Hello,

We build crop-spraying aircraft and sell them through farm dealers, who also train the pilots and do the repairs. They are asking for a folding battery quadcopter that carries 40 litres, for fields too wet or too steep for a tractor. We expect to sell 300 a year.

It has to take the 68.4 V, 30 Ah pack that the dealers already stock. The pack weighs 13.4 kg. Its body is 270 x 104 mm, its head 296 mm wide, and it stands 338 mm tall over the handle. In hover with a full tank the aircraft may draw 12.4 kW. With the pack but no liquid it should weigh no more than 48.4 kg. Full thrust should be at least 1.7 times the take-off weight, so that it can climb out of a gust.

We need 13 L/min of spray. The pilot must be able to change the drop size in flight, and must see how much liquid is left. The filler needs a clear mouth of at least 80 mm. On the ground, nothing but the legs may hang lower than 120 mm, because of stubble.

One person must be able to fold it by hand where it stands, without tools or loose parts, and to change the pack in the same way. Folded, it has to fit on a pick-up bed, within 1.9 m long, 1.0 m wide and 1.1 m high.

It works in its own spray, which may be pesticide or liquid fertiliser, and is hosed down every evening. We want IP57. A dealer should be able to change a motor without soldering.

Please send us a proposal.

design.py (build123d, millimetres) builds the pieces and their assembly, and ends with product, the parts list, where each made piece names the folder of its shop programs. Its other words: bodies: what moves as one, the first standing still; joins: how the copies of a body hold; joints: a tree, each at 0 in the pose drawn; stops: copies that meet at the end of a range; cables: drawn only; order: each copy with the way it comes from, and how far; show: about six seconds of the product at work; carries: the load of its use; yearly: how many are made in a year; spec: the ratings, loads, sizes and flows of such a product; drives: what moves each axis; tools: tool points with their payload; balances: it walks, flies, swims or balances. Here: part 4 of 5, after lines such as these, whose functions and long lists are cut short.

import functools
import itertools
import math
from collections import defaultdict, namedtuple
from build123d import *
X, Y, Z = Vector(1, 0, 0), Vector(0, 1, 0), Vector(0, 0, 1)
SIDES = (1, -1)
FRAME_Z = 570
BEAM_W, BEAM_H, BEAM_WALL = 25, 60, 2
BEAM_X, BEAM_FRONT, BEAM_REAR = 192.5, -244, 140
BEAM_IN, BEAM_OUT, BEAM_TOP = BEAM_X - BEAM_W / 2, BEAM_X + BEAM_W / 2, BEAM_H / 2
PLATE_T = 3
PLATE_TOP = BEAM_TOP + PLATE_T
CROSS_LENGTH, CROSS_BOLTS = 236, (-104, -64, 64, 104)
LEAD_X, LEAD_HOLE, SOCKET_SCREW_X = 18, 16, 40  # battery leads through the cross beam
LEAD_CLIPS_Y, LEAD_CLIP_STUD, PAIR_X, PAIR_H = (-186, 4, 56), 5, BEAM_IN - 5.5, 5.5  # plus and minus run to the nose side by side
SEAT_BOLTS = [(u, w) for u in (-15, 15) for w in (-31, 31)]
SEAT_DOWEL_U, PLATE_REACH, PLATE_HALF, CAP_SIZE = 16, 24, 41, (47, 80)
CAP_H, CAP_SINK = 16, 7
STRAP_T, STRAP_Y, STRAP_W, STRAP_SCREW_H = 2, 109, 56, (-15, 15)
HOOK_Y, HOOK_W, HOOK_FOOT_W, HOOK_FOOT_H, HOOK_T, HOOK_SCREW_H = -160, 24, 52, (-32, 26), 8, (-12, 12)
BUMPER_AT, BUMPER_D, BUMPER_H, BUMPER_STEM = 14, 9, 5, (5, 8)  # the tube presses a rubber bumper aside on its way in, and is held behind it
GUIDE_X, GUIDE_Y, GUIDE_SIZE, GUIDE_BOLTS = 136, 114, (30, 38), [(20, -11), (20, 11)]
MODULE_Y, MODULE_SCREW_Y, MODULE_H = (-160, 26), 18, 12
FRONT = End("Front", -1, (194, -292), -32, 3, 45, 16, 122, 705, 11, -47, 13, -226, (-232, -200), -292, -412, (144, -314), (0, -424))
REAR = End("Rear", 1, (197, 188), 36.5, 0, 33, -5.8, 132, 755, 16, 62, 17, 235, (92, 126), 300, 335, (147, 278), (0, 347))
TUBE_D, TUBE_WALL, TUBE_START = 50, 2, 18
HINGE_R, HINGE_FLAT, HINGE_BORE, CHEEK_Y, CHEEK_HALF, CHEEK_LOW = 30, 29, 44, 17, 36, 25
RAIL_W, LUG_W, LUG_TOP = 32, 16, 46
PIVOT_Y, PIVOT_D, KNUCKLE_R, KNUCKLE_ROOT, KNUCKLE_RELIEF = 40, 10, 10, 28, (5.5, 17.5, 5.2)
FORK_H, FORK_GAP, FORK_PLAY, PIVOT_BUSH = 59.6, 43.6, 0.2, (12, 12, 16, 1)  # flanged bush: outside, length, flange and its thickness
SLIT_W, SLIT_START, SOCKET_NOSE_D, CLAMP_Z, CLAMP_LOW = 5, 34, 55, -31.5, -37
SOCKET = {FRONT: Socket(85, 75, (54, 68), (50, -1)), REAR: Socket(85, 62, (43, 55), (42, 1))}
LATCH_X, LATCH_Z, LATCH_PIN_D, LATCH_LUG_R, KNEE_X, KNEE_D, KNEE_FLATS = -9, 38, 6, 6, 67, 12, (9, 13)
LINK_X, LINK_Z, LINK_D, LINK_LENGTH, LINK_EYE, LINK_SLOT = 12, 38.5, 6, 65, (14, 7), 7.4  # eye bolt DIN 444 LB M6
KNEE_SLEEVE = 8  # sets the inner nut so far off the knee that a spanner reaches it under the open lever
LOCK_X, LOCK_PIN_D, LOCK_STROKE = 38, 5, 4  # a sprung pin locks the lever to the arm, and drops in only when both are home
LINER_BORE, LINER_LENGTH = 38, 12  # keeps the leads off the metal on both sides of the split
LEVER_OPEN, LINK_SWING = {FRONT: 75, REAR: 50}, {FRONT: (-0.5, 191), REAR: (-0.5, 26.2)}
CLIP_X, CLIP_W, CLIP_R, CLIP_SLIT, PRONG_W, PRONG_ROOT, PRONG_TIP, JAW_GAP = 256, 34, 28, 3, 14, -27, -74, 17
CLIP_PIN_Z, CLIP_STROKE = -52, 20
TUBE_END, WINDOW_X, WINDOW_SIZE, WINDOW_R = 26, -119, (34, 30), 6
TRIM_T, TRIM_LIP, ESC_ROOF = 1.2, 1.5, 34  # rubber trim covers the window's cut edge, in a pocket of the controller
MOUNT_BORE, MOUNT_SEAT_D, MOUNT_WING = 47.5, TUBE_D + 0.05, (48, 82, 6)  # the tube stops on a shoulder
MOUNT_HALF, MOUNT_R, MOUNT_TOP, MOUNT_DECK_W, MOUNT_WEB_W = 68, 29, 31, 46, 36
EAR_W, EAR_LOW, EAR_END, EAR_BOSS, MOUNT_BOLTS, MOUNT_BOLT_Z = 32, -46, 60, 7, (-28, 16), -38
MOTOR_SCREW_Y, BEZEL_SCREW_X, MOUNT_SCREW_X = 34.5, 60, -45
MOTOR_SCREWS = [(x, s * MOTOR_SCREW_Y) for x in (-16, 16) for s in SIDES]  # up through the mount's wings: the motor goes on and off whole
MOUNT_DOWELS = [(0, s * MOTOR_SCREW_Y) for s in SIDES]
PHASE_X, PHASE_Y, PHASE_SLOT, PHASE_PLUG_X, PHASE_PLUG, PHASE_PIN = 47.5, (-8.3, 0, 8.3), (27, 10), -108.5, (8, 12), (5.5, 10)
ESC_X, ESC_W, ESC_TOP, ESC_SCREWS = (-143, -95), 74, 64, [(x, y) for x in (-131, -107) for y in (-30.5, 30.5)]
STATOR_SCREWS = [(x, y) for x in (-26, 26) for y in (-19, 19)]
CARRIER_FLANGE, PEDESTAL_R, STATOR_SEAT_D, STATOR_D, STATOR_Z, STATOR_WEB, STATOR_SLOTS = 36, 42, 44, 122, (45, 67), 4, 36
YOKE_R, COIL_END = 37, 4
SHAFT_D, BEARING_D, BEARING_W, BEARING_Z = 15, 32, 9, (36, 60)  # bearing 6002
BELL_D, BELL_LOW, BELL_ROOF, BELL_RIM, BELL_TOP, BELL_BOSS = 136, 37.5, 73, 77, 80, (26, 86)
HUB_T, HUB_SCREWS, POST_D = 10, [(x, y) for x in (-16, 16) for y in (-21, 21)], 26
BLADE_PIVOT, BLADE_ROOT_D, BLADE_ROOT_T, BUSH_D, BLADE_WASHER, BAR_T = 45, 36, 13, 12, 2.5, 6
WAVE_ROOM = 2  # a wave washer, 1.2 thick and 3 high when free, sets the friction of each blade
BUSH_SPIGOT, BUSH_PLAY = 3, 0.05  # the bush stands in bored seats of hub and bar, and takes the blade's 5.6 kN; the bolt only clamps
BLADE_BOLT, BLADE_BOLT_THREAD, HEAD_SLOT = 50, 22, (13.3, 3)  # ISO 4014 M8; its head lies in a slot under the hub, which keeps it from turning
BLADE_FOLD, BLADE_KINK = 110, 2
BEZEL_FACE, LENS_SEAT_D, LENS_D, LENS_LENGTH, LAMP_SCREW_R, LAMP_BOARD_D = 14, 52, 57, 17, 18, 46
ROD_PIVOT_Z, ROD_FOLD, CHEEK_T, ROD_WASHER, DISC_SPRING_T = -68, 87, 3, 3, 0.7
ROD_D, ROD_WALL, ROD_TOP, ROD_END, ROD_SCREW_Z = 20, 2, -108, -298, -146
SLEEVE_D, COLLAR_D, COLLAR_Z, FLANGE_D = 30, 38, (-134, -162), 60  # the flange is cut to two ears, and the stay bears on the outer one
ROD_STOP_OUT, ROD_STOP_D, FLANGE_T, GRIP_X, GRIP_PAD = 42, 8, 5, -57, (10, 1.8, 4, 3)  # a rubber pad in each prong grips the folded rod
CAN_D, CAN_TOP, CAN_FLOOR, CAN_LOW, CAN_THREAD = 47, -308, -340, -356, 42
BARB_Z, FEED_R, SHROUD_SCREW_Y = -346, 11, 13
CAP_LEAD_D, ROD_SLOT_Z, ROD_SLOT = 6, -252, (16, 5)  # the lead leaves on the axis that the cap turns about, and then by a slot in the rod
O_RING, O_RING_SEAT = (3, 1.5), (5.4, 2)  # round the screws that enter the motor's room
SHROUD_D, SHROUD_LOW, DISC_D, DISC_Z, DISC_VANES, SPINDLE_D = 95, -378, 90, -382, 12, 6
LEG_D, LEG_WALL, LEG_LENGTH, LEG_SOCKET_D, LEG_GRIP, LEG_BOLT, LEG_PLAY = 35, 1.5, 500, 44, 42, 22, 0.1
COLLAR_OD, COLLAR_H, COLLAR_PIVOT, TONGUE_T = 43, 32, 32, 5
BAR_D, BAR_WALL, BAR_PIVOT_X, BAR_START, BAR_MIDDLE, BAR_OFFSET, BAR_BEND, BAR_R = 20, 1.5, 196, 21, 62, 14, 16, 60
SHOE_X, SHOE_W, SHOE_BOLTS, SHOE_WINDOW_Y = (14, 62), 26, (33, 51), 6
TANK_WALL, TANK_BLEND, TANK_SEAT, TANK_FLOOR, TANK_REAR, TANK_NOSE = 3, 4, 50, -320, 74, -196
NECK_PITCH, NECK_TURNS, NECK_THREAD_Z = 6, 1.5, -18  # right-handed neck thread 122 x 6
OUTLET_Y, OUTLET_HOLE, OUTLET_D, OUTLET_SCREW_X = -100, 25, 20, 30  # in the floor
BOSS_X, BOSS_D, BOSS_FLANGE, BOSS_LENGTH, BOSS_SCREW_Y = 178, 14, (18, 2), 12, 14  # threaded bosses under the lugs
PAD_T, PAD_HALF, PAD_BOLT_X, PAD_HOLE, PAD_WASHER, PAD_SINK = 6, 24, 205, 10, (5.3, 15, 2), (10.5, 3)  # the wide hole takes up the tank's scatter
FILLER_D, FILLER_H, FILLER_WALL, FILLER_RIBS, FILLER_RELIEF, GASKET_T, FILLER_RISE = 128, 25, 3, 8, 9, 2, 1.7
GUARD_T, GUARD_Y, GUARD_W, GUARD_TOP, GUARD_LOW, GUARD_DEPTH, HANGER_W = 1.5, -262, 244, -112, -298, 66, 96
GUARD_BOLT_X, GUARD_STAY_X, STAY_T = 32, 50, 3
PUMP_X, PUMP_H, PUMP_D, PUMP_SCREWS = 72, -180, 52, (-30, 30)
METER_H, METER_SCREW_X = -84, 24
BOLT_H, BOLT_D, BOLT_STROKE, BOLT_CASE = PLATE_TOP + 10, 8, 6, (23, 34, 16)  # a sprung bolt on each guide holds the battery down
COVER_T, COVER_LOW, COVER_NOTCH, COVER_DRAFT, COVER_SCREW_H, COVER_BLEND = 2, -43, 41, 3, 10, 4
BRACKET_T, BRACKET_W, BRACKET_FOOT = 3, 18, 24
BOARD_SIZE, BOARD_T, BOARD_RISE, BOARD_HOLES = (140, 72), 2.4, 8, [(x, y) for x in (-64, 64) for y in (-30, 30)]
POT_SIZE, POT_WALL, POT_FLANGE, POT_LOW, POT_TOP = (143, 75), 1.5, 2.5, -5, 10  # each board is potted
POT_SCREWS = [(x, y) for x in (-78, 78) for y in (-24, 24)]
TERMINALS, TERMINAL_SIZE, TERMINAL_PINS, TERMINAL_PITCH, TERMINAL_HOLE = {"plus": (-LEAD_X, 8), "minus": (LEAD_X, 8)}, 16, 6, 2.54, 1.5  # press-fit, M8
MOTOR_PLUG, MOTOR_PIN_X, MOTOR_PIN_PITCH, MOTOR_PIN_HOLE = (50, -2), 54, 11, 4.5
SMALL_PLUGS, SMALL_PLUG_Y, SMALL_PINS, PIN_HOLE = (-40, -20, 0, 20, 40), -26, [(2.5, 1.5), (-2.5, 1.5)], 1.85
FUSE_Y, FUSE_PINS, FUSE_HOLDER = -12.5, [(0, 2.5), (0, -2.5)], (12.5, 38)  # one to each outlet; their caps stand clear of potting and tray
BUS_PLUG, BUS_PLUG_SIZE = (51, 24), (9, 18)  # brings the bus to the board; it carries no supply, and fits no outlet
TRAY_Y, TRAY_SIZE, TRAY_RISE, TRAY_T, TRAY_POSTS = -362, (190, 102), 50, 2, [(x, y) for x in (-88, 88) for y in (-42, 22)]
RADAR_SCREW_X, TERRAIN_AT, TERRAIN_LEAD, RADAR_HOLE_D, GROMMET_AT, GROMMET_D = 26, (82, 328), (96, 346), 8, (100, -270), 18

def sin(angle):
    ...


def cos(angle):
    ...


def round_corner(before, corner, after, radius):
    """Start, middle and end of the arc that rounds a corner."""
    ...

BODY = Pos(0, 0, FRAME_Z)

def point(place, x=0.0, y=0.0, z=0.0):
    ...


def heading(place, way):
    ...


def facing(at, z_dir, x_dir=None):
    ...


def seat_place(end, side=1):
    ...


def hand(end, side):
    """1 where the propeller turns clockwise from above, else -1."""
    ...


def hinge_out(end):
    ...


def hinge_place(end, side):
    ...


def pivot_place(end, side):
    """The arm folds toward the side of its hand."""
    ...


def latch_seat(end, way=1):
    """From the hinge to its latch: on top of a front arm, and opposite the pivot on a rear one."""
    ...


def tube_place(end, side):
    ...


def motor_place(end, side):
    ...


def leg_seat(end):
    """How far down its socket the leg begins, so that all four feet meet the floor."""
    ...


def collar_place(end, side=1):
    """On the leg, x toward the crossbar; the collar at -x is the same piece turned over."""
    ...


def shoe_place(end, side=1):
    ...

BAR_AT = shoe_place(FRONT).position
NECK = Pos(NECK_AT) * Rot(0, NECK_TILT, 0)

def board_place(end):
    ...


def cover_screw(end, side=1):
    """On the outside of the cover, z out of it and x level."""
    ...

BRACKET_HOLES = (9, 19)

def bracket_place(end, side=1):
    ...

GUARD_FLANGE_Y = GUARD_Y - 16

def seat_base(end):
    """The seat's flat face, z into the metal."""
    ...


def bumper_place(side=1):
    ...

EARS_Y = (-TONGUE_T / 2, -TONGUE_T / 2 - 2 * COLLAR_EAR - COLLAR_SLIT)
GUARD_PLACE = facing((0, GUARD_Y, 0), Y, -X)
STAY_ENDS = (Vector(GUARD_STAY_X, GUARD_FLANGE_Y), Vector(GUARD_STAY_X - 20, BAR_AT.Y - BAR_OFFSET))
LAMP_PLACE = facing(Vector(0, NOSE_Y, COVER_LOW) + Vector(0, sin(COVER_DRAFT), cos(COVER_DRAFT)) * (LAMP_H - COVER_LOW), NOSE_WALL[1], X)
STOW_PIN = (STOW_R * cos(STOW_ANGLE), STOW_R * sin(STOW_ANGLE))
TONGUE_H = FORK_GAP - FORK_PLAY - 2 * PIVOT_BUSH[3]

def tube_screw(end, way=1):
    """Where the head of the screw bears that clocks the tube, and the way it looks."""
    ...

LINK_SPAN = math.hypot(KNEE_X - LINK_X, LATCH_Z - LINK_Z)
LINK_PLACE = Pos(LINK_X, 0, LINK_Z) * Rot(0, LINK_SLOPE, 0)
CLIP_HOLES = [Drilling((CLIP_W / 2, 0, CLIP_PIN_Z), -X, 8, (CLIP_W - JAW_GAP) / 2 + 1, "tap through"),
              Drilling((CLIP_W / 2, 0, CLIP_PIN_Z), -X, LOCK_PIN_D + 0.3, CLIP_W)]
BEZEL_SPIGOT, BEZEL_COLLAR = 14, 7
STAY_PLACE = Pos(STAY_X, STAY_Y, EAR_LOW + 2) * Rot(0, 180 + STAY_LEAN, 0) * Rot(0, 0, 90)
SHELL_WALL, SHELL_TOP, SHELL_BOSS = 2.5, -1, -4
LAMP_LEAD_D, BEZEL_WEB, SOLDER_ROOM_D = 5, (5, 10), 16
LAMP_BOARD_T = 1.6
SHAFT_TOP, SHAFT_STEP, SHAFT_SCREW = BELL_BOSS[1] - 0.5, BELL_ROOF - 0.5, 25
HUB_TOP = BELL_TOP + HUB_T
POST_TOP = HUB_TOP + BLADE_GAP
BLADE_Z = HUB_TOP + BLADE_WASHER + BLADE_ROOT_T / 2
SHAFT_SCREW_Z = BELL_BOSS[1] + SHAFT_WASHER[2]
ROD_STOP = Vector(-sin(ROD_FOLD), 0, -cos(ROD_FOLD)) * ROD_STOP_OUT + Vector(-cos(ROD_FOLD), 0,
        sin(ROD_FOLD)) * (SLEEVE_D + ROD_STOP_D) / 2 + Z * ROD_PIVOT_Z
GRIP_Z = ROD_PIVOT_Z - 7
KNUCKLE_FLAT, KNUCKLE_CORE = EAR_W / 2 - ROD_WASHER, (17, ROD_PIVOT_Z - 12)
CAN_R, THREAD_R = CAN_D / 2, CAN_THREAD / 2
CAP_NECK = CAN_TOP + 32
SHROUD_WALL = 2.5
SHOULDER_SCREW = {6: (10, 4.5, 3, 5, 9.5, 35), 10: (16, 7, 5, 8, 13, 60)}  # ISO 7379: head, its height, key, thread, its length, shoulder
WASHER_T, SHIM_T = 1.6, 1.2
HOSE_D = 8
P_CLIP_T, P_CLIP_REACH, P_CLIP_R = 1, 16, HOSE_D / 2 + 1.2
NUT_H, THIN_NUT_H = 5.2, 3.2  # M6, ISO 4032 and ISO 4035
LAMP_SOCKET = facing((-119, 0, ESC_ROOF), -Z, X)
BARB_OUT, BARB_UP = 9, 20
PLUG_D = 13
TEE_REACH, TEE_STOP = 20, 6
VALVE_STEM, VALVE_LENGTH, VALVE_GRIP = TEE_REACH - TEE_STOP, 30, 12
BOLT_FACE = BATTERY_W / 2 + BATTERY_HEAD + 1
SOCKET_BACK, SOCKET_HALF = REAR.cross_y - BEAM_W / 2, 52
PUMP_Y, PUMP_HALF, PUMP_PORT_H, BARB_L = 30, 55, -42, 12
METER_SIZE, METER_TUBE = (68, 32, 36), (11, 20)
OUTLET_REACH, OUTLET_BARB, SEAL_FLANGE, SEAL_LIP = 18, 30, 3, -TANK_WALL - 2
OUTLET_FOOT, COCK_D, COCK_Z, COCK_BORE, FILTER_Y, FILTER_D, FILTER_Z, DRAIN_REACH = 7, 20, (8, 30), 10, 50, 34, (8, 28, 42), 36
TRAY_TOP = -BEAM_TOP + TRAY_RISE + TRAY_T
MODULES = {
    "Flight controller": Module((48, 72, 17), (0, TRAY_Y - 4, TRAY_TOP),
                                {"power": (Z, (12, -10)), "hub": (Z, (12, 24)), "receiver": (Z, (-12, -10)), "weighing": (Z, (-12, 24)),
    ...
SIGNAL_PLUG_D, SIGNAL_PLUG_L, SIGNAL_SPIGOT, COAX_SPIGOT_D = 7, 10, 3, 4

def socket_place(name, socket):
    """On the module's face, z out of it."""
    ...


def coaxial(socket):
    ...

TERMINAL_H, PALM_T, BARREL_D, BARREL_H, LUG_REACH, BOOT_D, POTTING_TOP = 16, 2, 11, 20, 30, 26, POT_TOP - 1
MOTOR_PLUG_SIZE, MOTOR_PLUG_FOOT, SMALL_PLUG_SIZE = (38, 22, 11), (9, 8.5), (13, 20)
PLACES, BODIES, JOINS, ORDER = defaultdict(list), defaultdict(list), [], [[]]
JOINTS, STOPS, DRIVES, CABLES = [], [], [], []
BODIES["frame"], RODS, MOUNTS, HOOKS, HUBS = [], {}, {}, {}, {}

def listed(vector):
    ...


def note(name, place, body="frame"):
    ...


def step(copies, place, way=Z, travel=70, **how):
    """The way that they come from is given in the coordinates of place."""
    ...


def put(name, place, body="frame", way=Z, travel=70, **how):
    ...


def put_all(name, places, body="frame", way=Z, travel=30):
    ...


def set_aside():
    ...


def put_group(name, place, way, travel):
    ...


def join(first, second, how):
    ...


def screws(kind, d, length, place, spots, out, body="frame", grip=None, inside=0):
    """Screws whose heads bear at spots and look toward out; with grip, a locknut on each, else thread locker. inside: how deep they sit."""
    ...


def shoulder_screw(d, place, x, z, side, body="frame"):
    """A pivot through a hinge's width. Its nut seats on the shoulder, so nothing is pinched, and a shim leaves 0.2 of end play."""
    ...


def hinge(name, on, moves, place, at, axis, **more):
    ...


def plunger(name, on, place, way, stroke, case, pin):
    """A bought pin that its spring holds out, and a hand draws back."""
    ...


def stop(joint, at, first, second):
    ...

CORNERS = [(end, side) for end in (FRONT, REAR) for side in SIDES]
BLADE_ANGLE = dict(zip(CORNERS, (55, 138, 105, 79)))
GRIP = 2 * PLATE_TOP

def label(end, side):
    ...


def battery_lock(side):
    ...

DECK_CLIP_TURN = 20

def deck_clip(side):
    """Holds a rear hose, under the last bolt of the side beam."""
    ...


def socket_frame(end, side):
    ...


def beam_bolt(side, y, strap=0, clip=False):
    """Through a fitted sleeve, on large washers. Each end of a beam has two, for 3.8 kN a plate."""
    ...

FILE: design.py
def build_frame():
    beams = [put("Side beam", BODY * Pos(BEAM_X, 0, 0))]
    for end in (FRONT, REAR):
        put(f"{end.name} deck", BODY * Pos(0, 0, -PLATE_TOP), way=-Z)
        put("Cross beam", BODY * Pos(0, end.cross_y, 0))
    beams.append(put("Side beam", BODY * Pos(-BEAM_X, 0, 0) * Rot(0, 180, 0), way=-Z))
    for side, beam in zip(SIDES, beams):
        for clip in put_all("Lead clip", [BODY * facing((side * BEAM_IN, y, 0), -side * X, Z) for y in LEAD_CLIPS_Y], travel=8):
            join(clip, beam, "snap")
    put("Battery socket", BODY, way=-Y)
    screws("Screw", 5, 12, BODY, [(s * SOCKET_SCREW_X, SOCKET_BACK + BEAM_WALL, 0) for s in SIDES], Y, inside=BEAM_W)
    for side in SIDES:
        join(put("Lead bush", BODY * facing((side * LEAD_X, SOCKET_BACK + BEAM_W, 0), Y), travel=30), "Cross beam-2", "press")
    roots = {}
    for end, side in CORNERS:
        seat = BODY * seat_place(end, side) * Rot(0, end.droop, 0)
        lower = put(f"{end.name} seat", seat, way=heading(seat_base(end), Z))
        join(put("Dowel 5x8", seat * Pos(SEAT_DOWEL_U, 0, -29)), lower, "press")
        roots[end, side] = put(f"{label(end, side).capitalize()} root", hinge_place(end, side), travel=90)
        put(f"{end.name} seat", seat * Rot(0, 180, 0), way=-Z)
    for side in SIDES:
        place = BODY * Pos(side * BEAM_OUT, HOOK_Y) * Rot(0, 0, 90 - 90 * side)
        set_aside()
        hook = HOOKS[side] = put("Side hook" if side > 0 else "Right side hook", place)
        join(put("Hook bumper", place * bumper_place(side), travel=BUMPER_STEM[1] + 2), hook, "press")
        put_group(hook.lower()[:-2], place, X, 30)
        screws("Screw", 5, 12, place, [(-BEAM_WALL, 0, h) for h in HOOK_SCREW_H], -X, inside=BEAM_W)
    for end in (FRONT, REAR):
        put_all("Beam sleeve", [BODY * Pos(x, end.cross_y, -BEAM_TOP) for x in CROSS_BOLTS], travel=BEAM_H + 5)
        put(f"{end.name} bridge", BODY * Pos(0, 0, BEAM_TOP))
        put_all("Fitted sleeve", [BODY * Pos(s * BEAM_X, y, -PLATE_TOP) for s in SIDES for y in end.beam_bolts], travel=GRIP + 5)
        put_all("Fitted sleeve", [BODY * seat_place(end, s) * Pos(u, w, -PLATE_TOP) for s in SIDES for u, w in SEAT_BOLTS], travel=GRIP + 5)
        screws("Screw", 5, 75, BODY, [(x, end.cross_y, PLATE_TOP) for x in CROSS_BOLTS], Z, grip=GRIP)
    for side in SIDES:
        turn = Rot(0, 0, 90 - 90 * side)
        put("Beam strap", BODY * Pos(side * (BEAM_OUT - STRAP_T), STRAP_Y, PLATE_TOP) * turn)
        screws("Button screw", 4, 10, BODY, [(side * (BEAM_OUT + STRAP_T), STRAP_Y, h) for h in STRAP_SCREW_H], side * X, grip=STRAP_T + BEAM_WALL,
               inside=BEAM_OUT - GUIDE_X + BEAM_W)
        for y in FRONT.beam_bolts:
            beam_bolt(side, y)
        beam_bolt(side, REAR.beam_bolts[0], STRAP_T)
        beam_bolt(side, REAR.beam_bolts[1], STRAP_T, clip=True)
        put("Battery guide", BODY * Pos(side * GUIDE_X, GUIDE_Y) * turn, way=-X, travel=45)
        place, name = BODY * Pos(side * BOLT_FACE, GUIDE_Y, BOLT_H) * turn, battery_lock(side)
        case, bolt = note("Bolt case", place), note("Battery bolt", place, name)
        step([case, bolt], place, Z, 30)
        plunger(name, "frame", place, X, BOLT_STROKE, case, bolt)
        screws("Screw", 5, 90, BODY, [(side * (GUIDE_X + x), GUIDE_Y + y, PLATE_TOP + BOLT_CASE[2]) for x, y in GUIDE_BOLTS], Z,
               grip=GRIP + BOLT_CASE[2])
        put("Corner cap", BODY * seat_place(REAR, side) * Pos(0, 0, PLATE_TOP))
        put_all("Large washer M6", [BODY * seat_place(FRONT, side) * Pos(u, w, PLATE_TOP) for u, w in SEAT_BOLTS], travel=5)
        for end, length, top in ((FRONT, 80, PLATE_TOP + WASHER_T), (REAR, 90, PLATE_TOP + CAP_H - CAP_SINK)):
            put(f"{end.name}{' right' * (side < 0)} leg socket", socket_frame(end, side), way=-Z)
            screws("Screw", 6, length, BODY * seat_place(end, side), [(u, w, top) for u, w in SEAT_BOLTS], Z)
        for y in MODULE_Y:
            put("Weighing module", BODY * Pos(side * BEAM_X, y, BEAM_TOP) * turn)
            for s in SIDES:
                under = BODY * facing((side * BEAM_X, y + s * MODULE_SCREW_Y, -BEAM_TOP), -Z)
                set_aside()  # washer and sleeve ride up on their screw
                put("Screw M5x70", under * Pos(0, 0, 1))
                put("Washer M5", under, way=-Z, travel=75)
                put("Beam sleeve", under * Rot(180, 0, 0), travel=75)
                put_group(f"module screw {len(PLACES['Screw M5x70'])}", under, Z, 75)
    return roots

def build_landing_gear(end):
    for side in SIDES:
        top = socket_frame(end, side) * Pos(0, 0, -leg_seat(end))
        leg = put("Leg", top, way=-Z, travel=50)
        screws("Screw", 5, 55, top, [(0, LEG_SOCKET_D / 2, -LEG_BOLT)], Y, grip=LEG_SOCKET_D)
        join(put("Foot", top * Pos(0, 0, -LEG_LENGTH), way=-Z, travel=30), leg, "press")
        place = BODY * collar_place(end, side)  # the foot's dome leads the collar on; the crossbar sets its height on the splayed leg
        join(put("Leg collar", place, way=-side * end.way * Z, travel=420), leg, "clamp")
    set_aside()
    shoe = BODY * shoe_place(end)
    put("Crossbar", Pos(-BAR_PIVOT_X, 0, 0) * shoe * shoe_place(FRONT).inverse() * Pos(BAR_AT))
    for side in SIDES:
        place = BODY * shoe_place(end, side)
        put("Bar shoe", place, way=-X, travel=50)
        up = Z * math.copysign(1, heading(place, Z).Z)
        screws("Screw", 4, 35, place, [X * x + up * SHOE_W / 2 for x in SHOE_BOLTS], up, grip=SHOE_W)
    put_group(f"{end.name.lower()} crossbar", shoe, -Z * math.copysign(1, heading(shoe, Z).Z), 30)
    for side in SIDES:
        screws("Screw", 5, 30, BODY * collar_place(end, side), [(COLLAR_PIVOT, TONGUE_T / 2, 0)], Y, grip=TONGUE_T / 2 - EARS_Y[1])


GUARD_BACK = GUARD_Y + GUARD_T


def build_pumps():
    set_aside()
    put("Pump guard", BODY * GUARD_PLACE)
    for side in SIDES:
        put("Pump", BODY * Pos(side * PUMP_X, GUARD_BACK, PUMP_H), way=Y)
        screws("Button screw", 4, 8, BODY, [(side * PUMP_X, GUARD_Y, PUMP_H + h) for h in PUMP_SCREWS], -Y)
    put("Flow meter", BODY * Pos(0, GUARD_BACK, METER_H), way=Y)
    screws("Button screw", 4, 8, BODY, [(s * METER_SCREW_X, GUARD_Y, METER_H) for s in SIDES], -Y)
    put_group("pump set", BODY, -Z, 300)
    screws("Button screw", 4, 12, BODY, [(s * GUARD_BOLT_X, GUARD_FLANGE_Y, -BEAM_TOP) for s in SIDES], Z, grip=PLATE_T + GUARD_T)
    low = BAR_AT.Z + BAR_D / 2
    for side in SIDES:
        sill, bar = (Vector(side * p.X, p.Y, low) for p in STAY_ENDS)
        put("Bar sleeve", BODY * Pos(bar - Z * BAR_D), travel=25)
        put("Guard stay", BODY * facing(sill, Z, bar - sill), way=X, travel=30)
        screws("Button screw", 4, 12, BODY, [sill + Z * (STAY_T + GUARD_T)], Z, grip=STAY_T + GUARD_T)
        screws("Button screw", 4, 30, BODY, [bar + Z * STAY_T], Z, grip=STAY_T + BAR_D)


LUG_TURN = {FRONT: 140, REAR: 90}


def build_electronics():
    for side in SIDES:
        join(put("Grommet", BODY * Pos(side * GROMMET_AT[0], GROMMET_AT[1], -PLATE_TOP), way=-Z, travel=8), "Front deck-1", "snap")
    put("Terrain radar", BODY * Pos(*TERRAIN_AT, -PLATE_TOP), way=-Z)  # far aft, so that the crossbar lies outside its beam
    screws("Button screw", 4, 8, BODY, [(TERRAIN_AT[0] + s * RADAR_SCREW_X, TERRAIN_AT[1], -BEAM_TOP) for s in SIDES], Z)
    for end in (FRONT, REAR):
        turn = Rot(0, 0, 90 + 90 * end.way)
        put(f"{end.name} radar", BODY * Pos(0, end.radar_y, -PLATE_TOP) * turn, way=-Z)
        screws("Button screw", 4, 8, BODY, [(s * RADAR_SCREW_X, end.radar_y, -BEAM_TOP) for s in SIDES], Z)
        for side in SIDES:
            bracket = BODY * bracket_place(end, side)
            foot = put("Cover bracket", bracket)
            screws("Button screw", 3, 6, bracket, [(0, y, BRACKET_T) for y in BRACKET_HOLES], Z)
            join(put("Clinch nut", BODY * cover_screw(end, side) * Pos(0, 0, -COVER_T - BRACKET_T) * Rot(180, 0, 0), travel=5), foot, "press")
            put("Antenna", BODY * Pos(side * end.horn[0], end.horn[1], PLATE_TOP), travel=14)
            put("Locknut M6", BODY * facing((side * end.horn[0], end.horn[1], BEAM_TOP), -Z), travel=10)
        build_board(end)


def build_board(end):
    place = BODY * board_place(end)
    top = place * Pos(0, 0, BOARD_T)
    put_all("Board spacer", [place * Pos(x, y, -BOARD_RISE) for x, y in POT_SCREWS])
    set_aside()
    board = put("Power board", place)
    terminals = put_all("Power terminal", [top * Pos(*at) for at in TERMINALS.values()])
    for terminal in terminals:
        join(terminal, board, "press")
    plugs = [*put_all("Motor plug", [top * Pos(s * MOTOR_PLUG[0], MOTOR_PLUG[1]) * Rot(0, 0, 90 - 90 * s) for s in SIDES]),
             *put_all("Small plug", [top * Pos(x, SMALL_PLUG_Y) for x in SMALL_PLUGS]),
             *put_all("Fuse holder", [top * Pos(x, FUSE_Y) for x in SMALL_PLUGS]), put("Bus plug", top * Pos(*BUS_PLUG), travel=30)]
    for plug in plugs:
        join(plug, board, "solder")
    tub = put("Potting box", place, way=-Z, travel=20)
    potting = put("Potting", place, in_place="poured")
    for held in (tub, board, *terminals, *plugs):
        join(potting, held, "glue")
    put_group(f"{end.name.lower()} board", place, Z, 70)
    screws("Screw", 3, 8, place, [(x, y, POT_LOW + POT_FLANGE) for x, y in POT_SCREWS], Z)
    for at in TERMINALS.values():
        lug_place = top * Pos(*at) * Rot(0, 0, LUG_TURN[end])
        lug = put("Cable lug", lug_place, travel=20)
        screws("Button screw", 8, 12, lug_place, [(0, 0, TERMINAL_H + PALM_T)], Z)
        join(put("Terminal boot", lug_place, in_place="threaded"), lug, "press")


def build_avionics():
    """After the arms, whose plugs go into the board under the tray."""
    put_all("Tray post", [BODY * Pos(x, TRAY_Y + y, -BEAM_TOP) for x, y in TRAY_POSTS])
    screws("Button screw", 4, 10, BODY, [(x, TRAY_Y + y, -PLATE_TOP) for x, y in TRAY_POSTS], -Z)
    tray = put("Avionics tray", BODY * Pos(0, TRAY_Y, TRAY_TOP - TRAY_T))
    screws("Button screw", 4, 8, BODY, [(x, TRAY_Y + y, TRAY_TOP) for x, y in TRAY_POSTS], Z)
    for name, (_, at, sockets) in MODULES.items():
        module = put(name, BODY * Pos(at))
        join(module, tray if at[2] == TRAY_TOP else "Rear bridge-1", "glue")  # by damping foam tape
        for socket in sockets:
            plug = "Antenna plug" if coaxial(socket) else "Signal plug"
            join(put(plug, BODY * Pos(at) * socket_place(name, socket), travel=SIGNAL_SPIGOT + 1), module, "press")


def sideways(place, x, y, z, side=1):
    return place * facing((x, side * y, z), side * Y, X)


def build_toggle(end, side, root, socket):
    name, place = label(end, side), hinge_place(end, side) * latch_seat(end, hand(end, side))
    latch, link = f"{name} latch", f"{name} link"
    rod, flat = place * LINK_PLACE, KNEE_FLATS[0] / 2
    set_aside()
    eye = put("Eye bolt", rod, link)
    pin = put("Dowel 6x16", sideways(place, LINK_X, -LUG_W / 2, LINK_Z), link, travel=20)
    join(pin, eye, "press")
    nut = put("Nut M6", rod * facing((LINK_SPAN - flat - KNEE_SLEEVE - NUT_H, 0, 0), X, Y), link, travel=35)
    put("Knee sleeve", rod * facing((LINK_SPAN - flat - KNEE_SLEEVE, 0, 0), X, Y), link, travel=30)
    set_aside()
    lever = put("Latch lever", place, latch)
    put("Knee pin", sideways(rod, LINK_SPAN, 0, 0), link, travel=RAIL_W + 2)
    put_group(f"{name} lever", rod, X, 110)
    put("Thin nut M6", rod * facing((LINK_SPAN + flat, 0, 0), X, Y), link, travel=15)
    put_group(f"{name} toggle", place, Z, 25)
    shoulder_screw(LATCH_PIN_D, place, LATCH_X, LATCH_Z, -hand(end, side) if end is FRONT else hand(end, side))
    lock = sideways(place, LOCK_X, RAIL_W / 2, LATCH_Z)
    lock_body, lock_pin = note("Lock body", lock, latch), note("Lock pin", lock, f"{name} lock")
    step([lock_body, lock_pin], lock, Z, 16)
    plunger(f"{name} lock", latch, lock, Z, LOCK_STROKE, lock_body, lock_pin)
    hinge(f"{name} catch", "frame", latch, place, (LATCH_X, 0, LATCH_Z), -Y, range=[0, LEVER_OPEN[end]], holds_by=[lock_pin, socket],
          after={f"{name} lock": LOCK_STROKE})
    stop(f"{name} catch", 0, lever, socket)
    stop(f"{name} catch", LEVER_OPEN[end], lever, root)
    hinge(f"{name} knee", latch, link, place, (KNEE_X, 0, LATCH_Z), -Y, range=list(LINK_SWING[end]), holds_by="hand", after=unlatched(end, side))
    for at, meeting in zip(LINK_SWING[end], ((eye, lever), (nut, lever) if end is FRONT else (pin, socket))):
        stop(f"{name} knee", at, *meeting)
    return pin


def unlatched(end, side):
    name = label(end, side)
    return {f"{name} lock": LOCK_STROKE, f"{name} catch": LEVER_OPEN[end]}


def parked(end, side):
    """How far a propeller turns until its folded blades lie along the arm: back over a front arm, and out past a rear one."""
    place = motor_place(end, side)
    turn = heading(HUBS[end, side], Y).get_signed_angle(heading(place, end.way * X), heading(place, Z) * -hand(end, side))
    return round(turn) % 360


def stowed(end, side):
    """Blades, rod and latch as they stand before the arm is swung."""
    name = label(end, side)
    return {f"{name} propeller": parked(end, side), f"{name} blade 1 fold": 90, f"{name} blade 2 fold": -90, f"{name} rod fold": ROD_FOLD,
            **unlatched(end, side), **({f"{name} stow lock": LOCK_STROKE} if end is FRONT else {})}


def list_fold(end, side, root, socket, tube, pin):
    """Every arm is held open by its toggle. Folded, a front arm stands on its stow pin, and a rear one sinks into its hook."""
    name, first = label(end, side), {f"{label(FRONT, side)} fold": FRONT.fold} if end is REAR else {}
    hinge(f"{name} fold", "frame", f"{name} arm", pivot_place(end, side), (0, 0, 0), hand(end, side) * Z, range=[0, end.fold], holds_by=[pin, socket],
          after={**stowed(FRONT, side), **stowed(REAR, side), **first})
    stop(f"{name} fold", 0, socket, root)
    stop(f"{name} fold", end.fold, *((socket, root) if end is FRONT else (tube, HOOKS[side])))


def build_hinge(end, side, root):
    name, place, pivot, way = label(end, side), hinge_place(end, side), pivot_place(end, side), hand(end, side)
    arm, liner = f"{name} arm", TUBE_START - LINER_LENGTH
    join(put("Hinge liner", place * facing((-liner, 0, 0), -X), way=-Z, travel=25), root, "glue")
    set_aside()
    socket = put(f"{name.capitalize()} socket", place, arm)
    join(put("Hinge liner", place * facing((liner, 0, 0), X), arm, -Z, 30), socket, "glue")
    for s in SIDES:
        join(put("Pivot bush", pivot * facing((0, 0, s * TONGUE_H / 2), s * Z), arm, travel=15), socket, "press")
    put_group(f"{name} socket", pivot, X, 30)
    put("Shoulder screw 10", pivot * Pos(0, 0, FORK_H / 2), travel=80)
    shoulder = pivot * facing((0, 0, FORK_H / 2 - SHOULDER_SCREW[PIVOT_D][5]), -Z)  # the nut draws its washer on the shoulder, not on the fork
    put("Washer M8", shoulder, travel=15)
    put("Locknut M8", shoulder * Pos(0, 0, WASHER_T), travel=15)
    tube = put(f"{end.name} arm tube", tube_place(end, side), arm, X, SOCKET[end].length)
    join(socket, tube, "clamp")
    screws("Screw", 5, 30, place, [(x, -way * CHEEK_Y, CLAMP_Z) for x in SOCKET[end].clamp_screws], -way * Y, arm)
    screws("Button screw", 4, 8 if end is FRONT else 12, place, [tube_screw(end, way)[0]], tube_screw(end, way)[1], arm)
    pin = build_toggle(end, side, root, socket)
    if end is FRONT:
        stow = pivot * Pos(STOW_PIN[0], way * STOW_PIN[1], FORK_H / 2)
        stow_body, stow_pin = note("Lock body", stow), note("Lock pin", stow, f"{name} stow lock")
        step([stow_body, stow_pin], stow, Z, 16)
        plunger(f"{name} stow lock", "frame", stow, Z, LOCK_STROKE, stow_body, stow_pin)
    return socket, tube, stow_pin if end is FRONT else pin


def build_clip(tube):
    arm, seat = f"{label(FRONT, -1)} arm", hinge_place(FRONT, -1) * Pos(CLIP_X, 0, 0)
    clip = put("Arm clip", seat, arm, X, FRONT.reach - CLIP_X + 50)
    join(clip, tube, "clamp")
    join(put("Clip band", seat * facing((0, 0, 0), X, -Z), arm, in_place="opened"), clip, "clamp")
    place = seat * facing(CLIP_HOLES[0].at, X, Z)
    body, pin = note("Clip plunger", place, arm), note("Clip pin", place, "clip lock")
    step([body, pin], place, Z, 35)
    plunger("clip lock", arm, place, Z, CLIP_STROKE, body, pin)


# Each hose lies on the rear of its arm, where the hook leaves room for it.
HOSE_ROLL, HOSE_R, HINGE_TIE_X, ARM_TIES_X, ROD_TIE_Z = {FRONT: 50, REAR: 12}, (TUBE_D + HOSE_D) / 2 + 0.5, 175, (-200,), -225


def build_arm_end(end, side, tube):
    name, place = label(end, side), motor_place(end, side)
    arm = f"{name} arm"
    if (end, side) == (FRONT, -1):
        build_clip(tube)
    join(put("Window trim", place * Pos(WINDOW_X, 0, 0), arm, travel=15), tube, "snap")
    mount = MOUNTS[end, side] = put("Motor mount", place, arm, X, 100)
    join(mount, tube, "clamp")
    for s in SIDES:
        screws("Button screw", 4, 8, place, [(MOUNT_SCREW_X, s * MOUNT_R, 0)], s * Y, arm)
    HUBS[end, side] = build_motor(end, side)
    set_aside()  # the motor's tails and the lamp's lead are drawn out of the window, and plugged in before the controller covers it
    controller = put("Speed controller", place, arm)
    for plug in (*put_all("Phase plug", [place * Pos(PHASE_PLUG_X, y, ESC_ROOF) for y in PHASE_Y], arm, -Z, 45),
                 put("Signal plug", place * LAMP_SOCKET, arm, travel=45)):
        join(plug, controller, "press")
    put_group(f"{name} controller", place, Z, 70)
    shell = put("Controller shell", place, arm, -Z)
    screws("Screw", 4, 16, place, [(x, y, SHELL_BOSS) for x, y in ESC_SCREWS], -Z, arm)
    join(controller, tube, "clamp")
    join(shell, tube, "clamp")
    lamp = place * facing((MOUNT_HALF, 0, 0), X, -Z)
    bezel = put("Lamp bezel", lamp, arm, travel=20)
    for s in SIDES:
        screws("Button screw", 3, 8, place, [(BEZEL_SCREW_X, s * MOUNT_R, 0)], s * Y, arm)
    join(put("Lamp seal", lamp * Pos(0, 0, BEZEL_WEB[0]), arm, travel=15), bezel, "press")
    put("Lamp board", lamp * Pos(0, 0, BEZEL_FACE), arm)
    screws("Button screw", 3, 6, lamp, [(s * LAMP_SCREW_R, 0, BEZEL_FACE + LAMP_BOARD_T) for s in SIDES], Z, arm)
    join(put("Lamp lens", lamp * Pos(0, 0, BEZEL_COLLAR), arm, travel=15), bezel, "glue")
    for x in (HINGE_TIE_X - end.reach, *ARM_TIES_X):
        join(put("Arm tie", place * facing((x, 0, 0), X, (0, side * cos(HOSE_ROLL[end]), -sin(HOSE_ROLL[end]))), arm, in_place="tied"), tube, "tie")


def build_motor(end, side):
    """Built and balanced on the bench, where an anvil reaches the shaft's head, and then bolted to the mount from below."""
    name, place = label(end, side), motor_place(end, side)
    arm, rotor = f"{name} arm", f"{name} rotor"
    spun = facing(place.position, heading(place, Z),
                  heading(place, Z).cross(Vector(cos(BLADE_ANGLE[end, side]), sin(BLADE_ANGLE[end, side])).cross(heading(place, Z))))
    for dowel in put_all("Dowel 4x10", [place * Pos(x, y, MOUNT_TOP - MOUNT_WING[2]) for x, y in MOUNT_DOWELS], arm, travel=10):
        join(dowel, MOUNTS[end, side], "press")
    set_aside()
    carrier = put("Stator carrier", place, arm)
    for z, way in zip(BEARING_Z, (-Z, Z)):
        outer, inner = note("Bearing outer ring", place * Pos(0, 0, z), arm), note("Bearing inner ring", spun * Pos(0, 0, z), rotor)
        step([outer, inner], place, way, 20)
        join(outer, carrier, "glue")  # retaining compound for 175 C
        if way == -Z:
            put("Long spacer", spun, rotor, travel=30)
    shaft = put("Motor shaft", spun, rotor, -Z)
    for ring_ in BODIES[rotor]:
        if ring_.startswith("Bearing"):
            join(ring_, shaft, "press")
    join(put("Phase bush", place, arm, travel=20), carrier, "press")
    stator = put("Stator", place, arm, travel=50)
    screws("Screw", 5, 16, place, [(x, y, STATOR_Z[0] + STATOR_WEB) for x, y in STATOR_SCREWS], Z, arm)
    put("Short spacer", spun, rotor, travel=20)
    set_aside()
    bell = put("Motor bell", spun, rotor)
    magnets = put("Magnet ring", spun, rotor, -Z, 40)
    join(magnets, bell, "glue")
    put_group(f"{name} bell", place, Z, 55)
    join(bell, shaft, "press")
    put("Shaft washer", spun * Pos(0, 0, BELL_BOSS[1]), rotor, travel=10)
    # 15 kN hold bell, spacers and inner rings shut up to 58 N m of tilt. The screw carries no torque: the bell drives the hub.
    screws("Screw", 8, SHAFT_SCREW, spun, [(0, 0, SHAFT_SCREW_Z)], Z, rotor)
    put_group(f"{name} motor", place, Z, 20)
    screws("Screw", 5, 16, place, [(x, y, MOUNT_TOP - MOUNT_WING[2]) for x, y in MOTOR_SCREWS], -Z, arm)
    hinge(f"{name} propeller", arm, rotor, place, (0, 0, BELL_TOP), -hand(end, side) * Z)
    DRIVES.append({"joint": f"{name} propeller", "by": [stator, magnets], "rated": 12, "peak": 24, "speed": 2900 * 6})
    return spun


def build_propeller(end, side, spun):
    name, rotor = label(end, side), f"{label(end, side)} rotor"
    pivots = [spun * Rot(0, 0, turn) * Pos(BLADE_PIVOT, 0, 0) for turn in (0, 180)]
    set_aside()
    put("Hub base", spun, rotor)
    put_all("Blade bolt", [pivot * facing((0, 0, BELL_TOP + HEAD_SLOT[1]), -Z, X) for pivot in pivots], rotor, travel=BLADE_BOLT + 2)
    put_group(f"{name} hub", spun, Z, 20)
    heads = dict(zip(HUB_SCREWS, screws("Screw", 6, 16, spun, [(x, y, HUB_TOP) for x, y in HUB_SCREWS], Z, rotor)))
    for k, (pivot, s) in enumerate(zip(pivots, SIDES), 1):
        body = f"{name} blade {k}"
        put("Blade bush", pivot * Pos(0, 0, HUB_TOP - BUSH_SPIGOT), rotor, travel=BLADE_BOLT)
        put("Blade washer", pivot * Pos(0, 0, HUB_TOP), rotor, travel=BLADE_BOLT)
        blade = put("Clockwise blade" if hand(end, side) > 0 else "Anticlockwise blade", pivot * Pos(0, 0, BLADE_Z), body, travel=BLADE_BOLT)
        washer = put("Blade washer", pivot * Pos(0, 0, BLADE_Z + BLADE_ROOT_T / 2), rotor, travel=30)
        put("Wave washer", pivot * Pos(0, 0, POST_TOP - WAVE_ROOM), rotor, travel=30)
        hinge(f"{body} fold", rotor, body, pivot, (0, 0, BLADE_Z), Z, range=[-BLADE_FOLD, BLADE_FOLD], holds_by=[washer, blade])
        for way in SIDES:
            stop(f"{body} fold", way * BLADE_FOLD, blade, next(copy for (x, y), copy in heads.items() if x * s > 0 and y * s * way > 0))
    put("Hub bar", spun * Pos(0, 0, POST_TOP), rotor, travel=30)
    screws("Button screw", 6, 16, spun, [(0, 0, POST_TOP + BAR_T)], Z, rotor)
    put_all("Washer M8", [pivot * Pos(0, 0, POST_TOP + BAR_T) for pivot in pivots], rotor)
    put_all("Blade nut", [pivot * Pos(0, 0, POST_TOP + BAR_T + WASHER_T) for pivot in pivots], rotor)


def build_drop_rod(end, side):
    name, place = label(end, side), motor_place(end, side)
    arm, rod, disc = f"{name} arm", f"{name} rod", f"{name} disc"
    outside = EAR_W / 2 + CHEEK_T
    for y, way in ((outside, -Z), (-EAR_W / 2, Z)):
        set_aside()
        cheek = put("Rod cheek", place * facing((0, y, 0), -Y, X), arm)
        join(put("Rod pad", place * facing((GRIP_X, way.Z * -EAR_W / 2, GRIP_Z), way.Z * Y), arm, travel=6), cheek, "press")
        put_group(cheek.lower().replace("-", " "), place, -way.Z * Y, 10)
    s = side
    put("Hose clip", place * facing((MOUNT_BOLTS[1], s * outside, MOUNT_BOLT_Z), s * Y, -Z), arm, travel=15)
    screws("Screw", 5, 45, place, [(MOUNT_BOLTS[0], s * outside, MOUNT_BOLT_Z)], s * Y, arm, 2 * outside)
    screws("Screw", 5, 50, place, [(MOUNT_BOLTS[1], s * (outside + P_CLIP_T), MOUNT_BOLT_Z)], s * Y, arm, 2 * outside + P_CLIP_T)

    def cross_bolt(at, way):
        sleeve = put("Stop sleeve", sideways(place, at.X, -EAR_W / 2, at.Z), arm, way, 40)
        screws("Screw", 5, 45, place, [(at.X, outside, at.Z)], Y, arm, 2 * outside)
        return sleeve

    buffer = cross_bolt(ROD_STOP, Y)
    upright = put("Rod stay", place * STAY_PLACE, arm, travel=12)
    set_aside()
    can = put("Atomizer can", place, rod)
    motor, spindle = note("Atomizer motor", place, rod), note("Atomizer spindle", place, disc)
    step([motor, spindle], place, Z, 90)
    join(put("Shaft seal", place * Pos(0, 0, CAN_LOW), rod, -Z, 40), can, "press")
    put_all("O-ring", [place * Pos(0, s * SHROUD_SCREW_Y, CAN_LOW + O_RING[1] / 2) for s in SIDES], rod, -Z, 5)
    put("Disc shroud", place, rod, -Z, 40)
    screws("Screw", 3, 25, place, [(0, s * SHROUD_SCREW_Y, CAN_LOW - SHROUD_WALL) for s in SIDES], -Z, rod)
    put("Spray disc", place, disc, -Z, 20)
    put("Locknut M4", place * facing((0, 0, DISC_Z), -Z), disc, travel=10)
    put("Drip valve", place * Pos(CAN_R, 0, BARB_Z), rod, X, 10)
    cap = put("Atomizer cap", place, rod, travel=20)  # its thread and the valve's are sealed and locked with anaerobic sealant
    join(put("Lead seal", place * Pos(0, 0, ROD_END - 3), rod, travel=30), cap, "press")
    tube = RODS[end, side] = put("Drop rod", place, rod, travel=30)
    join(tube, cap, "glue")
    knuckle_ = put("Rod knuckle", place, rod, travel=60)
    for s in SIDES:
        screws("Button screw", 4, 12, place, [(0, s * COLLAR_D / 2, ROD_SCREW_Z)], s * Y, rod)
    join(put("Rod tie", place * Pos(0, 0, ROD_TIE_Z), rod, in_place="tied"), tube, "tie")
    put_group(f"{name} atomizer", place, -Z, 40)
    washers = [put("Rod washer", sideways(place, 0, KNUCKLE_FLAT, ROD_PIVOT_Z, s), arm, X, 25) for s in SIDES]
    screws("Screw", 6, 50, place, [(0, outside, ROD_PIVOT_Z)], Y, arm)
    for k, part in enumerate(("Disc spring", "Disc spring", "Locknut M6")):  # 1300 N on the washers: 4 N m against the rod's 1.2
        put(part, sideways(place, 0, outside + k * DISC_SPRING_T, ROD_PIVOT_Z, -1), arm, travel=15)
    hinge(f"{name} rod fold", arm, rod, place, (0, 0, ROD_PIVOT_Z), Y, range=[0, ROD_FOLD], holds_by=[washers[0], knuckle_])
    stop(f"{name} rod fold", 0, knuckle_, upright)
    stop(f"{name} rod fold", ROD_FOLD, knuckle_, buffer)
    hinge(f"{name} atomizer", rod, disc, place, (0, 0, DISC_Z), Z)
    DRIVES.append({"joint": f"{name} atomizer", "by": [motor, spindle], "rated": 0.09, "peak": 0.18, "speed": 16000 * 6})


OUTLET = facing((0, OUTLET_Y, TANK_FLOOR), -Z, X)
BATTERY_LIFT = 260

def build_tank_and_covers():
    set_aside()
    tank, spots = put("Tank", BODY), [(side, y) for side in SIDES for y in MODULE_Y]
    for side, y in spots:
        bosses = [Vector(side * BOSS_X, y + s * BOSS_SCREW_Y, TANK_SEAT) for s in SIDES]
        for boss in put_all("Tank boss", [BODY * facing(at, -Z) for at in bosses], travel=15):
            join(boss, tank, "weld")  # spun in
        put("Tank pad", BODY * Pos(side * BOSS_X, y, BEAM_TOP + MODULE_H) * Rot(0, 0, 90 - 90 * side), way=X, travel=20)
        screws("Button screw", 5, 12, BODY, [at - Z * (BOSS_FLANGE[1] + PAD_T - PAD_SINK[1]) for at in bosses], -Z, inside=PAD_SINK[1])
    feet = [(s * OUTLET_SCREW_X, 0, 0) for s in SIDES]
    for boss in put_all("Tank boss", [BODY * OUTLET * Pos(at) for at in feet], travel=15):
        join(boss, tank, "weld")
    put_group("tank", BODY, Z, 400)
    top = BEAM_TOP + MODULE_H + PAD_T
    put_all("Thick washer M5", [BODY * Pos(side * PAD_BOLT_X, y, top) for side, y in spots], travel=5)
    screws("Screw", 5, 16, BODY, [(side * PAD_BOLT_X, y, top + PAD_WASHER[2]) for side, y in spots], Z)
    grommet = put("Tank grommet", BODY * OUTLET, travel=10)
    join(grommet, tank, "snap")
    outlet, cock = note("Tank outlet", BODY * OUTLET), note("Outlet cock", BODY * OUTLET, "outlet cock")
    step([outlet, cock, note("Filter bowl", BODY * OUTLET * Pos(0, FILTER_Y))], BODY * OUTLET, Z, 15)
    join(outlet, grommet, "press")
    screws("Button screw", 5, 12, BODY * OUTLET, [Vector(at) + Z * OUTLET_FOOT for at in feet], Z)
    hinge("outlet valve", "frame", "outlet cock", BODY * OUTLET, (0, 0, OUTLET_REACH), Z, holds_by=[outlet, cock])
    neck = BODY * NECK
    join(put("Strainer", neck, travel=90), tank, "rests")
    set_aside()
    cap = put("Filler cap", neck * Pos(0, 0, FILLER_RISE), "filler")
    join(put("Cap gasket", neck * Pos(0, 0, FILLER_RISE - GASKET_T), "filler", -Z, 30), cap, "press")
    join(put("Breather", neck * Pos(0, 0, FILLER_RISE), "filler", travel=10), cap, "snap")
    put_group("filler", neck, Z, 25)
    ORDER[-1][-1].update(lead=NECK_PITCH, at=listed(neck.position))
    JOINTS.append({"name": "filler cap", "type": "screw", "on": "frame", "moves": "filler", "at": listed(neck.position),
                   "axis": listed(heading(neck, Z)), "pitch": NECK_PITCH, "range": [0, 1260], "comes_out": True})
    stop("filler cap", 0, "Cap gasket-1", tank)
    set_aside()
    nose = put("Front cover", BODY)
    join(put("Nose lamp", BODY * LAMP_PLACE, way=-Z, travel=10), nose, "glue")
    put_group("nose", BODY, Z, 150)
    put("Rear cover", BODY, travel=150)
    for end, side in CORNERS:
        screws("Button screw", 4, 10, BODY * cover_screw(end, side), [(0, 0, 0)], Z)
    case, head = note("Battery case", BODY, "battery"), note("Battery head", BODY, "battery")
    step([case, head], BODY, Z, 420)
    ORDER[-1][-1]["aside"] = {f"Battery bolt-{k}": [side * BOLT_STROKE, 0, 0] for k, side in enumerate(SIDES, 1)}
    JOINTS.append({"name": "battery change", "type": "slide", "on": "frame", "moves": "battery", "at": [0, GUIDE_Y, FRAME_Z], "axis": [0, 0, 1],
                   "range": [0, BATTERY_LIFT], "comes_out": True, "holds_by": "hand",
                   "after": {battery_lock(side): BOLT_STROKE for side in SIDES}})
    stop("battery change", 0, head, "Rear bridge-1")


# ---------------------------------------------------------------- cables and hoses, their ways

LEAD, RED, CLEAR_HOSE = "black rubber", "#c0281e plastic", "#e9e9e6 plastic"
MAIN_D, POWER_D, PHASE_D, SIGNAL_D, SMALL_D, SENSOR_D, COAX_D, SUCTION_D = 9, 6.5, 6, 4, 4.2, 3, 2.5, 12
SIGNAL_LANE, PLUS_LANE, MINUS_LANE, ATOMIZER_LANE = 9.5, 3, -4, -10.5  # one above the other in each arm, and in one braided sleeve through its hinge
HINGE_SPAN = 22
SLACK = [(50 + 42 * k, 22 * (-1) ** k if 0 < k < 11 else 0) for k in range(12)]  # the leads snake in the tube, and so give 90 to the fold
MOTOR_PLUG_H, SMALL_PLUG_TOP = (-BEAM_TOP + BOARD_RISE + BOARD_T + h for h in (MOTOR_PLUG_FOOT[1] + MOTOR_PLUG_SIZE[2] / 2, SMALL_PLUG_SIZE[1]))
UNDER_TRAY, OVER_BRIDGE = 17, PLATE_TOP + 5


def run(place, *corners, body="frame"):
    return [(body, point(place, *at)) for at in corners]


def on_frame(side, *corners):
    """Corners given for the side at +x."""
    return run(BODY, *((side * x, y, h) for x, y, h in corners))


def plugged(module, socket, out=11):
    """From the tail of a module's plug to the first corner."""
    return run(BODY * Pos(MODULES[module].at) * socket_place(module, socket), (0, 0, SIGNAL_PLUG_L), (0, 0, SIGNAL_PLUG_L + out))


def from_lug(end, pole, out):
    return run(BODY * board_place(end) * Pos(*TERMINALS[pole], BOARD_T + BARREL_H) * Rot(0, 0, LUG_TURN[end]), (LUG_REACH, 0, 0), (LUG_REACH + out, 0, 0))


def cable(d, finish, *runs):
    """Each corner is rounded at a little over three diameters. A corner on no body hangs free: it only aims the ends of a slack loop."""
    bodies, at = zip(*(corner for corners in runs for corner in corners))
    through = [(bodies[0], at[0], at[1] - at[0])]
    for k in range(1, len(at) - 1):
        before, after = at[k] - at[k - 1], at[k + 1] - at[k]
        if before.get_angle(after) < 4:
            through.append((bodies[k], at[k], after))
        else:
            start, _, end = round_corner(at[k - 1], at[k], at[k + 1], 3.3 * d)
            through += [(bodies[k], start, before), (bodies[k], end, after)]
    through.append((bodies[-1], at[-1], at[-1] - at[-2]))
    CABLES.append({"d": d, "finish": finish, "through": [[body, listed(p), listed(way.normalized())] for body, p, way in through if body]})


def plug_y(end, y):
    return end.board_y - end.way * y


PLUG_END = MOTOR_PLUG[0] + MOTOR_PLUG_SIZE[0]
LEAD_PLUG = Pos(0, -(ROD_D + PLUG_D) / 2 - 0.3, -197)


def wire_arm(end, side):
    arm, rod, tube, motor = f"{label(end, side)} arm", f"{label(end, side)} rod", tube_place(end, side), motor_place(end, side)
    mouth = -hinge_out(end) - (48 if end is FRONT else 68)

    def lane(z, x, top, y=0):
        return [*run(tube, (mouth, 0, z), (-HINGE_SPAN, 0, z)), *run(tube, (HINGE_SPAN, 0, z), *((*at, z) for at in SLACK), body=arm),
                *run(motor, (x, y, z), (x, y, top), body=arm)]

    def bend(z, y):
        """Round the end of the rear cross beam."""
        return [(143, y, z)] if end is REAR else []

    for finish, z, s in ((RED, PLUS_LANE, 1), (LEAD, MINUS_LANE, -1)):
        y = plug_y(end, MOTOR_PLUG[1] + s * side * end.way * MOTOR_PIN_PITCH / 2)
        lead_out = [(PLUG_END + 10, y, MOTOR_PLUG_H), *(bend(z, y) or [(128, y + 8, z + 2 * s - 4)])]
        cable(POWER_D, finish, on_frame(side, (PLUG_END, y, MOTOR_PLUG_H), *lead_out), lane(z, -122, ESC_ROOF, 9.5 * s))
    if end is REAR:
        hub = plugged("Rear bus hub", side, 34 if side > 0 else 15) + on_frame(side, (100, 303, 16), *bend(SIGNAL_LANE, 303))
    elif side > 0:
        hub = plugged("Front bus hub", "arm", 14) + on_frame(side, (124, -292, 11))
    else:
        hub = plugged("Flight controller", "arm", 68) + on_frame(side, (116, -296, 12))
    cable(SIGNAL_D, LEAD, hub, lane(SIGNAL_LANE, -130, ESC_ROOF))
    y = plug_y(end, SMALL_PLUG_Y)
    x = SMALL_PLUGS[-2]
    outlet = [(x, y, SMALL_PLUG_TOP), (x, y, UNDER_TRAY), (x + 22, y + end.way * 12, UNDER_TRAY - 2), (72, y + end.way * 8, 12),
              *([(116, y + 4, -12), (138, -292, -14)] if end is FRONT else [(116, y - 4, -12), *bend(ATOMIZER_LANE - 1, y - 10)])]
    cable(SMALL_D, LEAD, on_frame(side, *outlet), lane(ATOMIZER_LANE, TUBE_END + 10, -62), run(motor, (56, -12, -76), body=arm),
          run(motor, (54, -26, -125), (10, -30, -160), body=None), run(motor * LEAD_PLUG, (0, 0, 26), (0, 0, 16), body=rod))
    cable(SMALL_D, LEAD, run(motor * LEAD_PLUG, (0, 0, -16), body=rod),  # sealed in the rod's slot
          run(motor, (0, LEAD_PLUG.position.Y, ROD_SLOT_Z + 14), (0, 0, ROD_SLOT_Z - 16), (0, 0, ROD_END - 5), body=rod))
    plug = put("Lead plug", motor * LEAD_PLUG, rod, -Y, 30)
    tie = put("Plug tie", motor * facing((0, 0, LEAD_PLUG.position.Z - 3), Z, -Y), rod, in_place="tied")
    for held in (plug, RODS[end, side]):
        join(tie, held, "tie")
    for y in PHASE_Y:  # they weave in the tube, and so let their plugs come out of the window
        weave = [(x, y, z) for x, z in ((PHASE_PLUG_X, 2), (-68, 2), (-46, 12), (-22, 2), (0, 10), (18, 2), (PHASE_X, 2))]
        cable(PHASE_D, LEAD, run(motor, (PHASE_PLUG_X, y, ESC_ROOF - PHASE_PLUG[1]), *weave, (PHASE_X, y, STATOR_Z[0] - COIL_END), body=arm))
    x, low = LAMP_SOCKET.position.X, MINUS_LANE
    cable(SENSOR_D, LEAD, run(motor, (x, 0, ESC_ROOF - SIGNAL_PLUG_L), (x, 0, low), (-80, 0, low), (-50, 16, low), (-10, -16, low), (20, 0, low),
                              (50, 0, low), (60, 0, 0), (MOUNT_HALF + BEZEL_FACE, 0, 0), body=arm))


def arm_hose(end, side):
    """From beside the hinge, along the arm and down the rod."""
    arm, rod, s, hinge_, motor = f"{label(end, side)} arm", f"{label(end, side)} rod", side, hinge_place(end, side), motor_place(end, side)
    tie, clip = (s * HOSE_R * cos(HOSE_ROLL[end]), -HOSE_R * sin(HOSE_ROLL[end])), (s * (EAR_W / 2 + CHEEK_T + P_CLIP_R), MOUNT_BOLT_Z - P_CLIP_REACH)
    beside, barb = (ROD_D + HOSE_D) / 2 + 0.5, CAN_R + BARB_OUT
    if end is FRONT:  # close under the pivot, so that the fold takes little hose
        under = [*run(hinge_, (-30, s * 16, -46)), *run(hinge_, (36, s * 16, -46), (95, s * 26, -36), body=arm)]
    else:
        under = [*run(hinge_, (-24, -s * 44, -56)), *run(hinge_, (40, -s * 20, -54), (110, s * 28, -36), body=arm)]
    round_clip = run(hinge_, (CLIP_X - 35, s * 27, -27), (CLIP_X + 45, s * 27, -27), body=arm) if (end, side) == (FRONT, -1) else []
    return [*under, *run(tube_place(end, side), (HINGE_TIE_X - 20, *tie), (HINGE_TIE_X + 16, *tie), body=arm), *round_clip,
            *run(motor, (ARM_TIES_X[0] - 60, *tie), (ARM_TIES_X[0] + 12, *tie), (ESC_X[0] - 4, s * 22, -36), (-76, s * 32, -40), (-48, s * 34, -46),
                 (-10, *clip), (78, *clip), body=arm),
            *run(motor, (80, clip[0], -174), (beside, 0, -196), body=None),
            *run(motor, (beside, 0, ROD_TIE_Z + 3), (beside, 0, ROD_TIE_Z - 16), (barb, 0, CAP_NECK - 14), (barb, 0, BARB_Z + BARB_UP), body=rod)]


FRONT_TEE, REAR_TEE, REAR_TEE_WAY = Vector(-100, -284, -134), Vector(198, 34, -96), Vector(0, 4, 1).normalized()
FRONT_TEE_WAY = Vector(0, GUARD_BACK + METER_TUBE[1] - FRONT_TEE.Y, METER_H + 6 - FRONT_TEE.Z).normalized()


PUMP_LINE, METER_LINE, METER_OUT_H = GUARD_BACK + PUMP_Y, GUARD_BACK + METER_TUBE[1], METER_H + 6
CLIP_EYE, CLIP_WAY = point(deck_clip(1), P_CLIP_REACH, 0, P_CLIP_R), Vector(sin(DECK_CLIP_TURN), cos(DECK_CLIP_TURN))
HOSE_RISE = [CLIP_EYE - CLIP_WAY * 25, CLIP_EYE + CLIP_WAY * 22]
LINK_END = CLIP_EYE + CLIP_WAY * 12  # the link is the fixed end of the rear left arm's hose, which runs on uncut
FRONT_FEED = [(-METER_SIZE[0] / 2, METER_LINE, METER_OUT_H), (FRONT_TEE.X, METER_LINE, METER_OUT_H), FRONT_TEE + FRONT_TEE_WAY * TEE_STOP]
REAR_FEED = [(METER_SIZE[0] / 2, METER_LINE, METER_OUT_H), (140, METER_LINE, METER_OUT_H), (194, -180, -110), REAR_TEE - REAR_TEE_WAY * 90,
             REAR_TEE - REAR_TEE_WAY * (TEE_REACH + VALVE_LENGTH - VALVE_GRIP)]
REAR_LINK = [REAR_TEE + REAR_TEE_WAY * TEE_STOP, REAR_TEE + REAR_TEE_WAY * 33, HOSE_RISE[0], LINK_END]
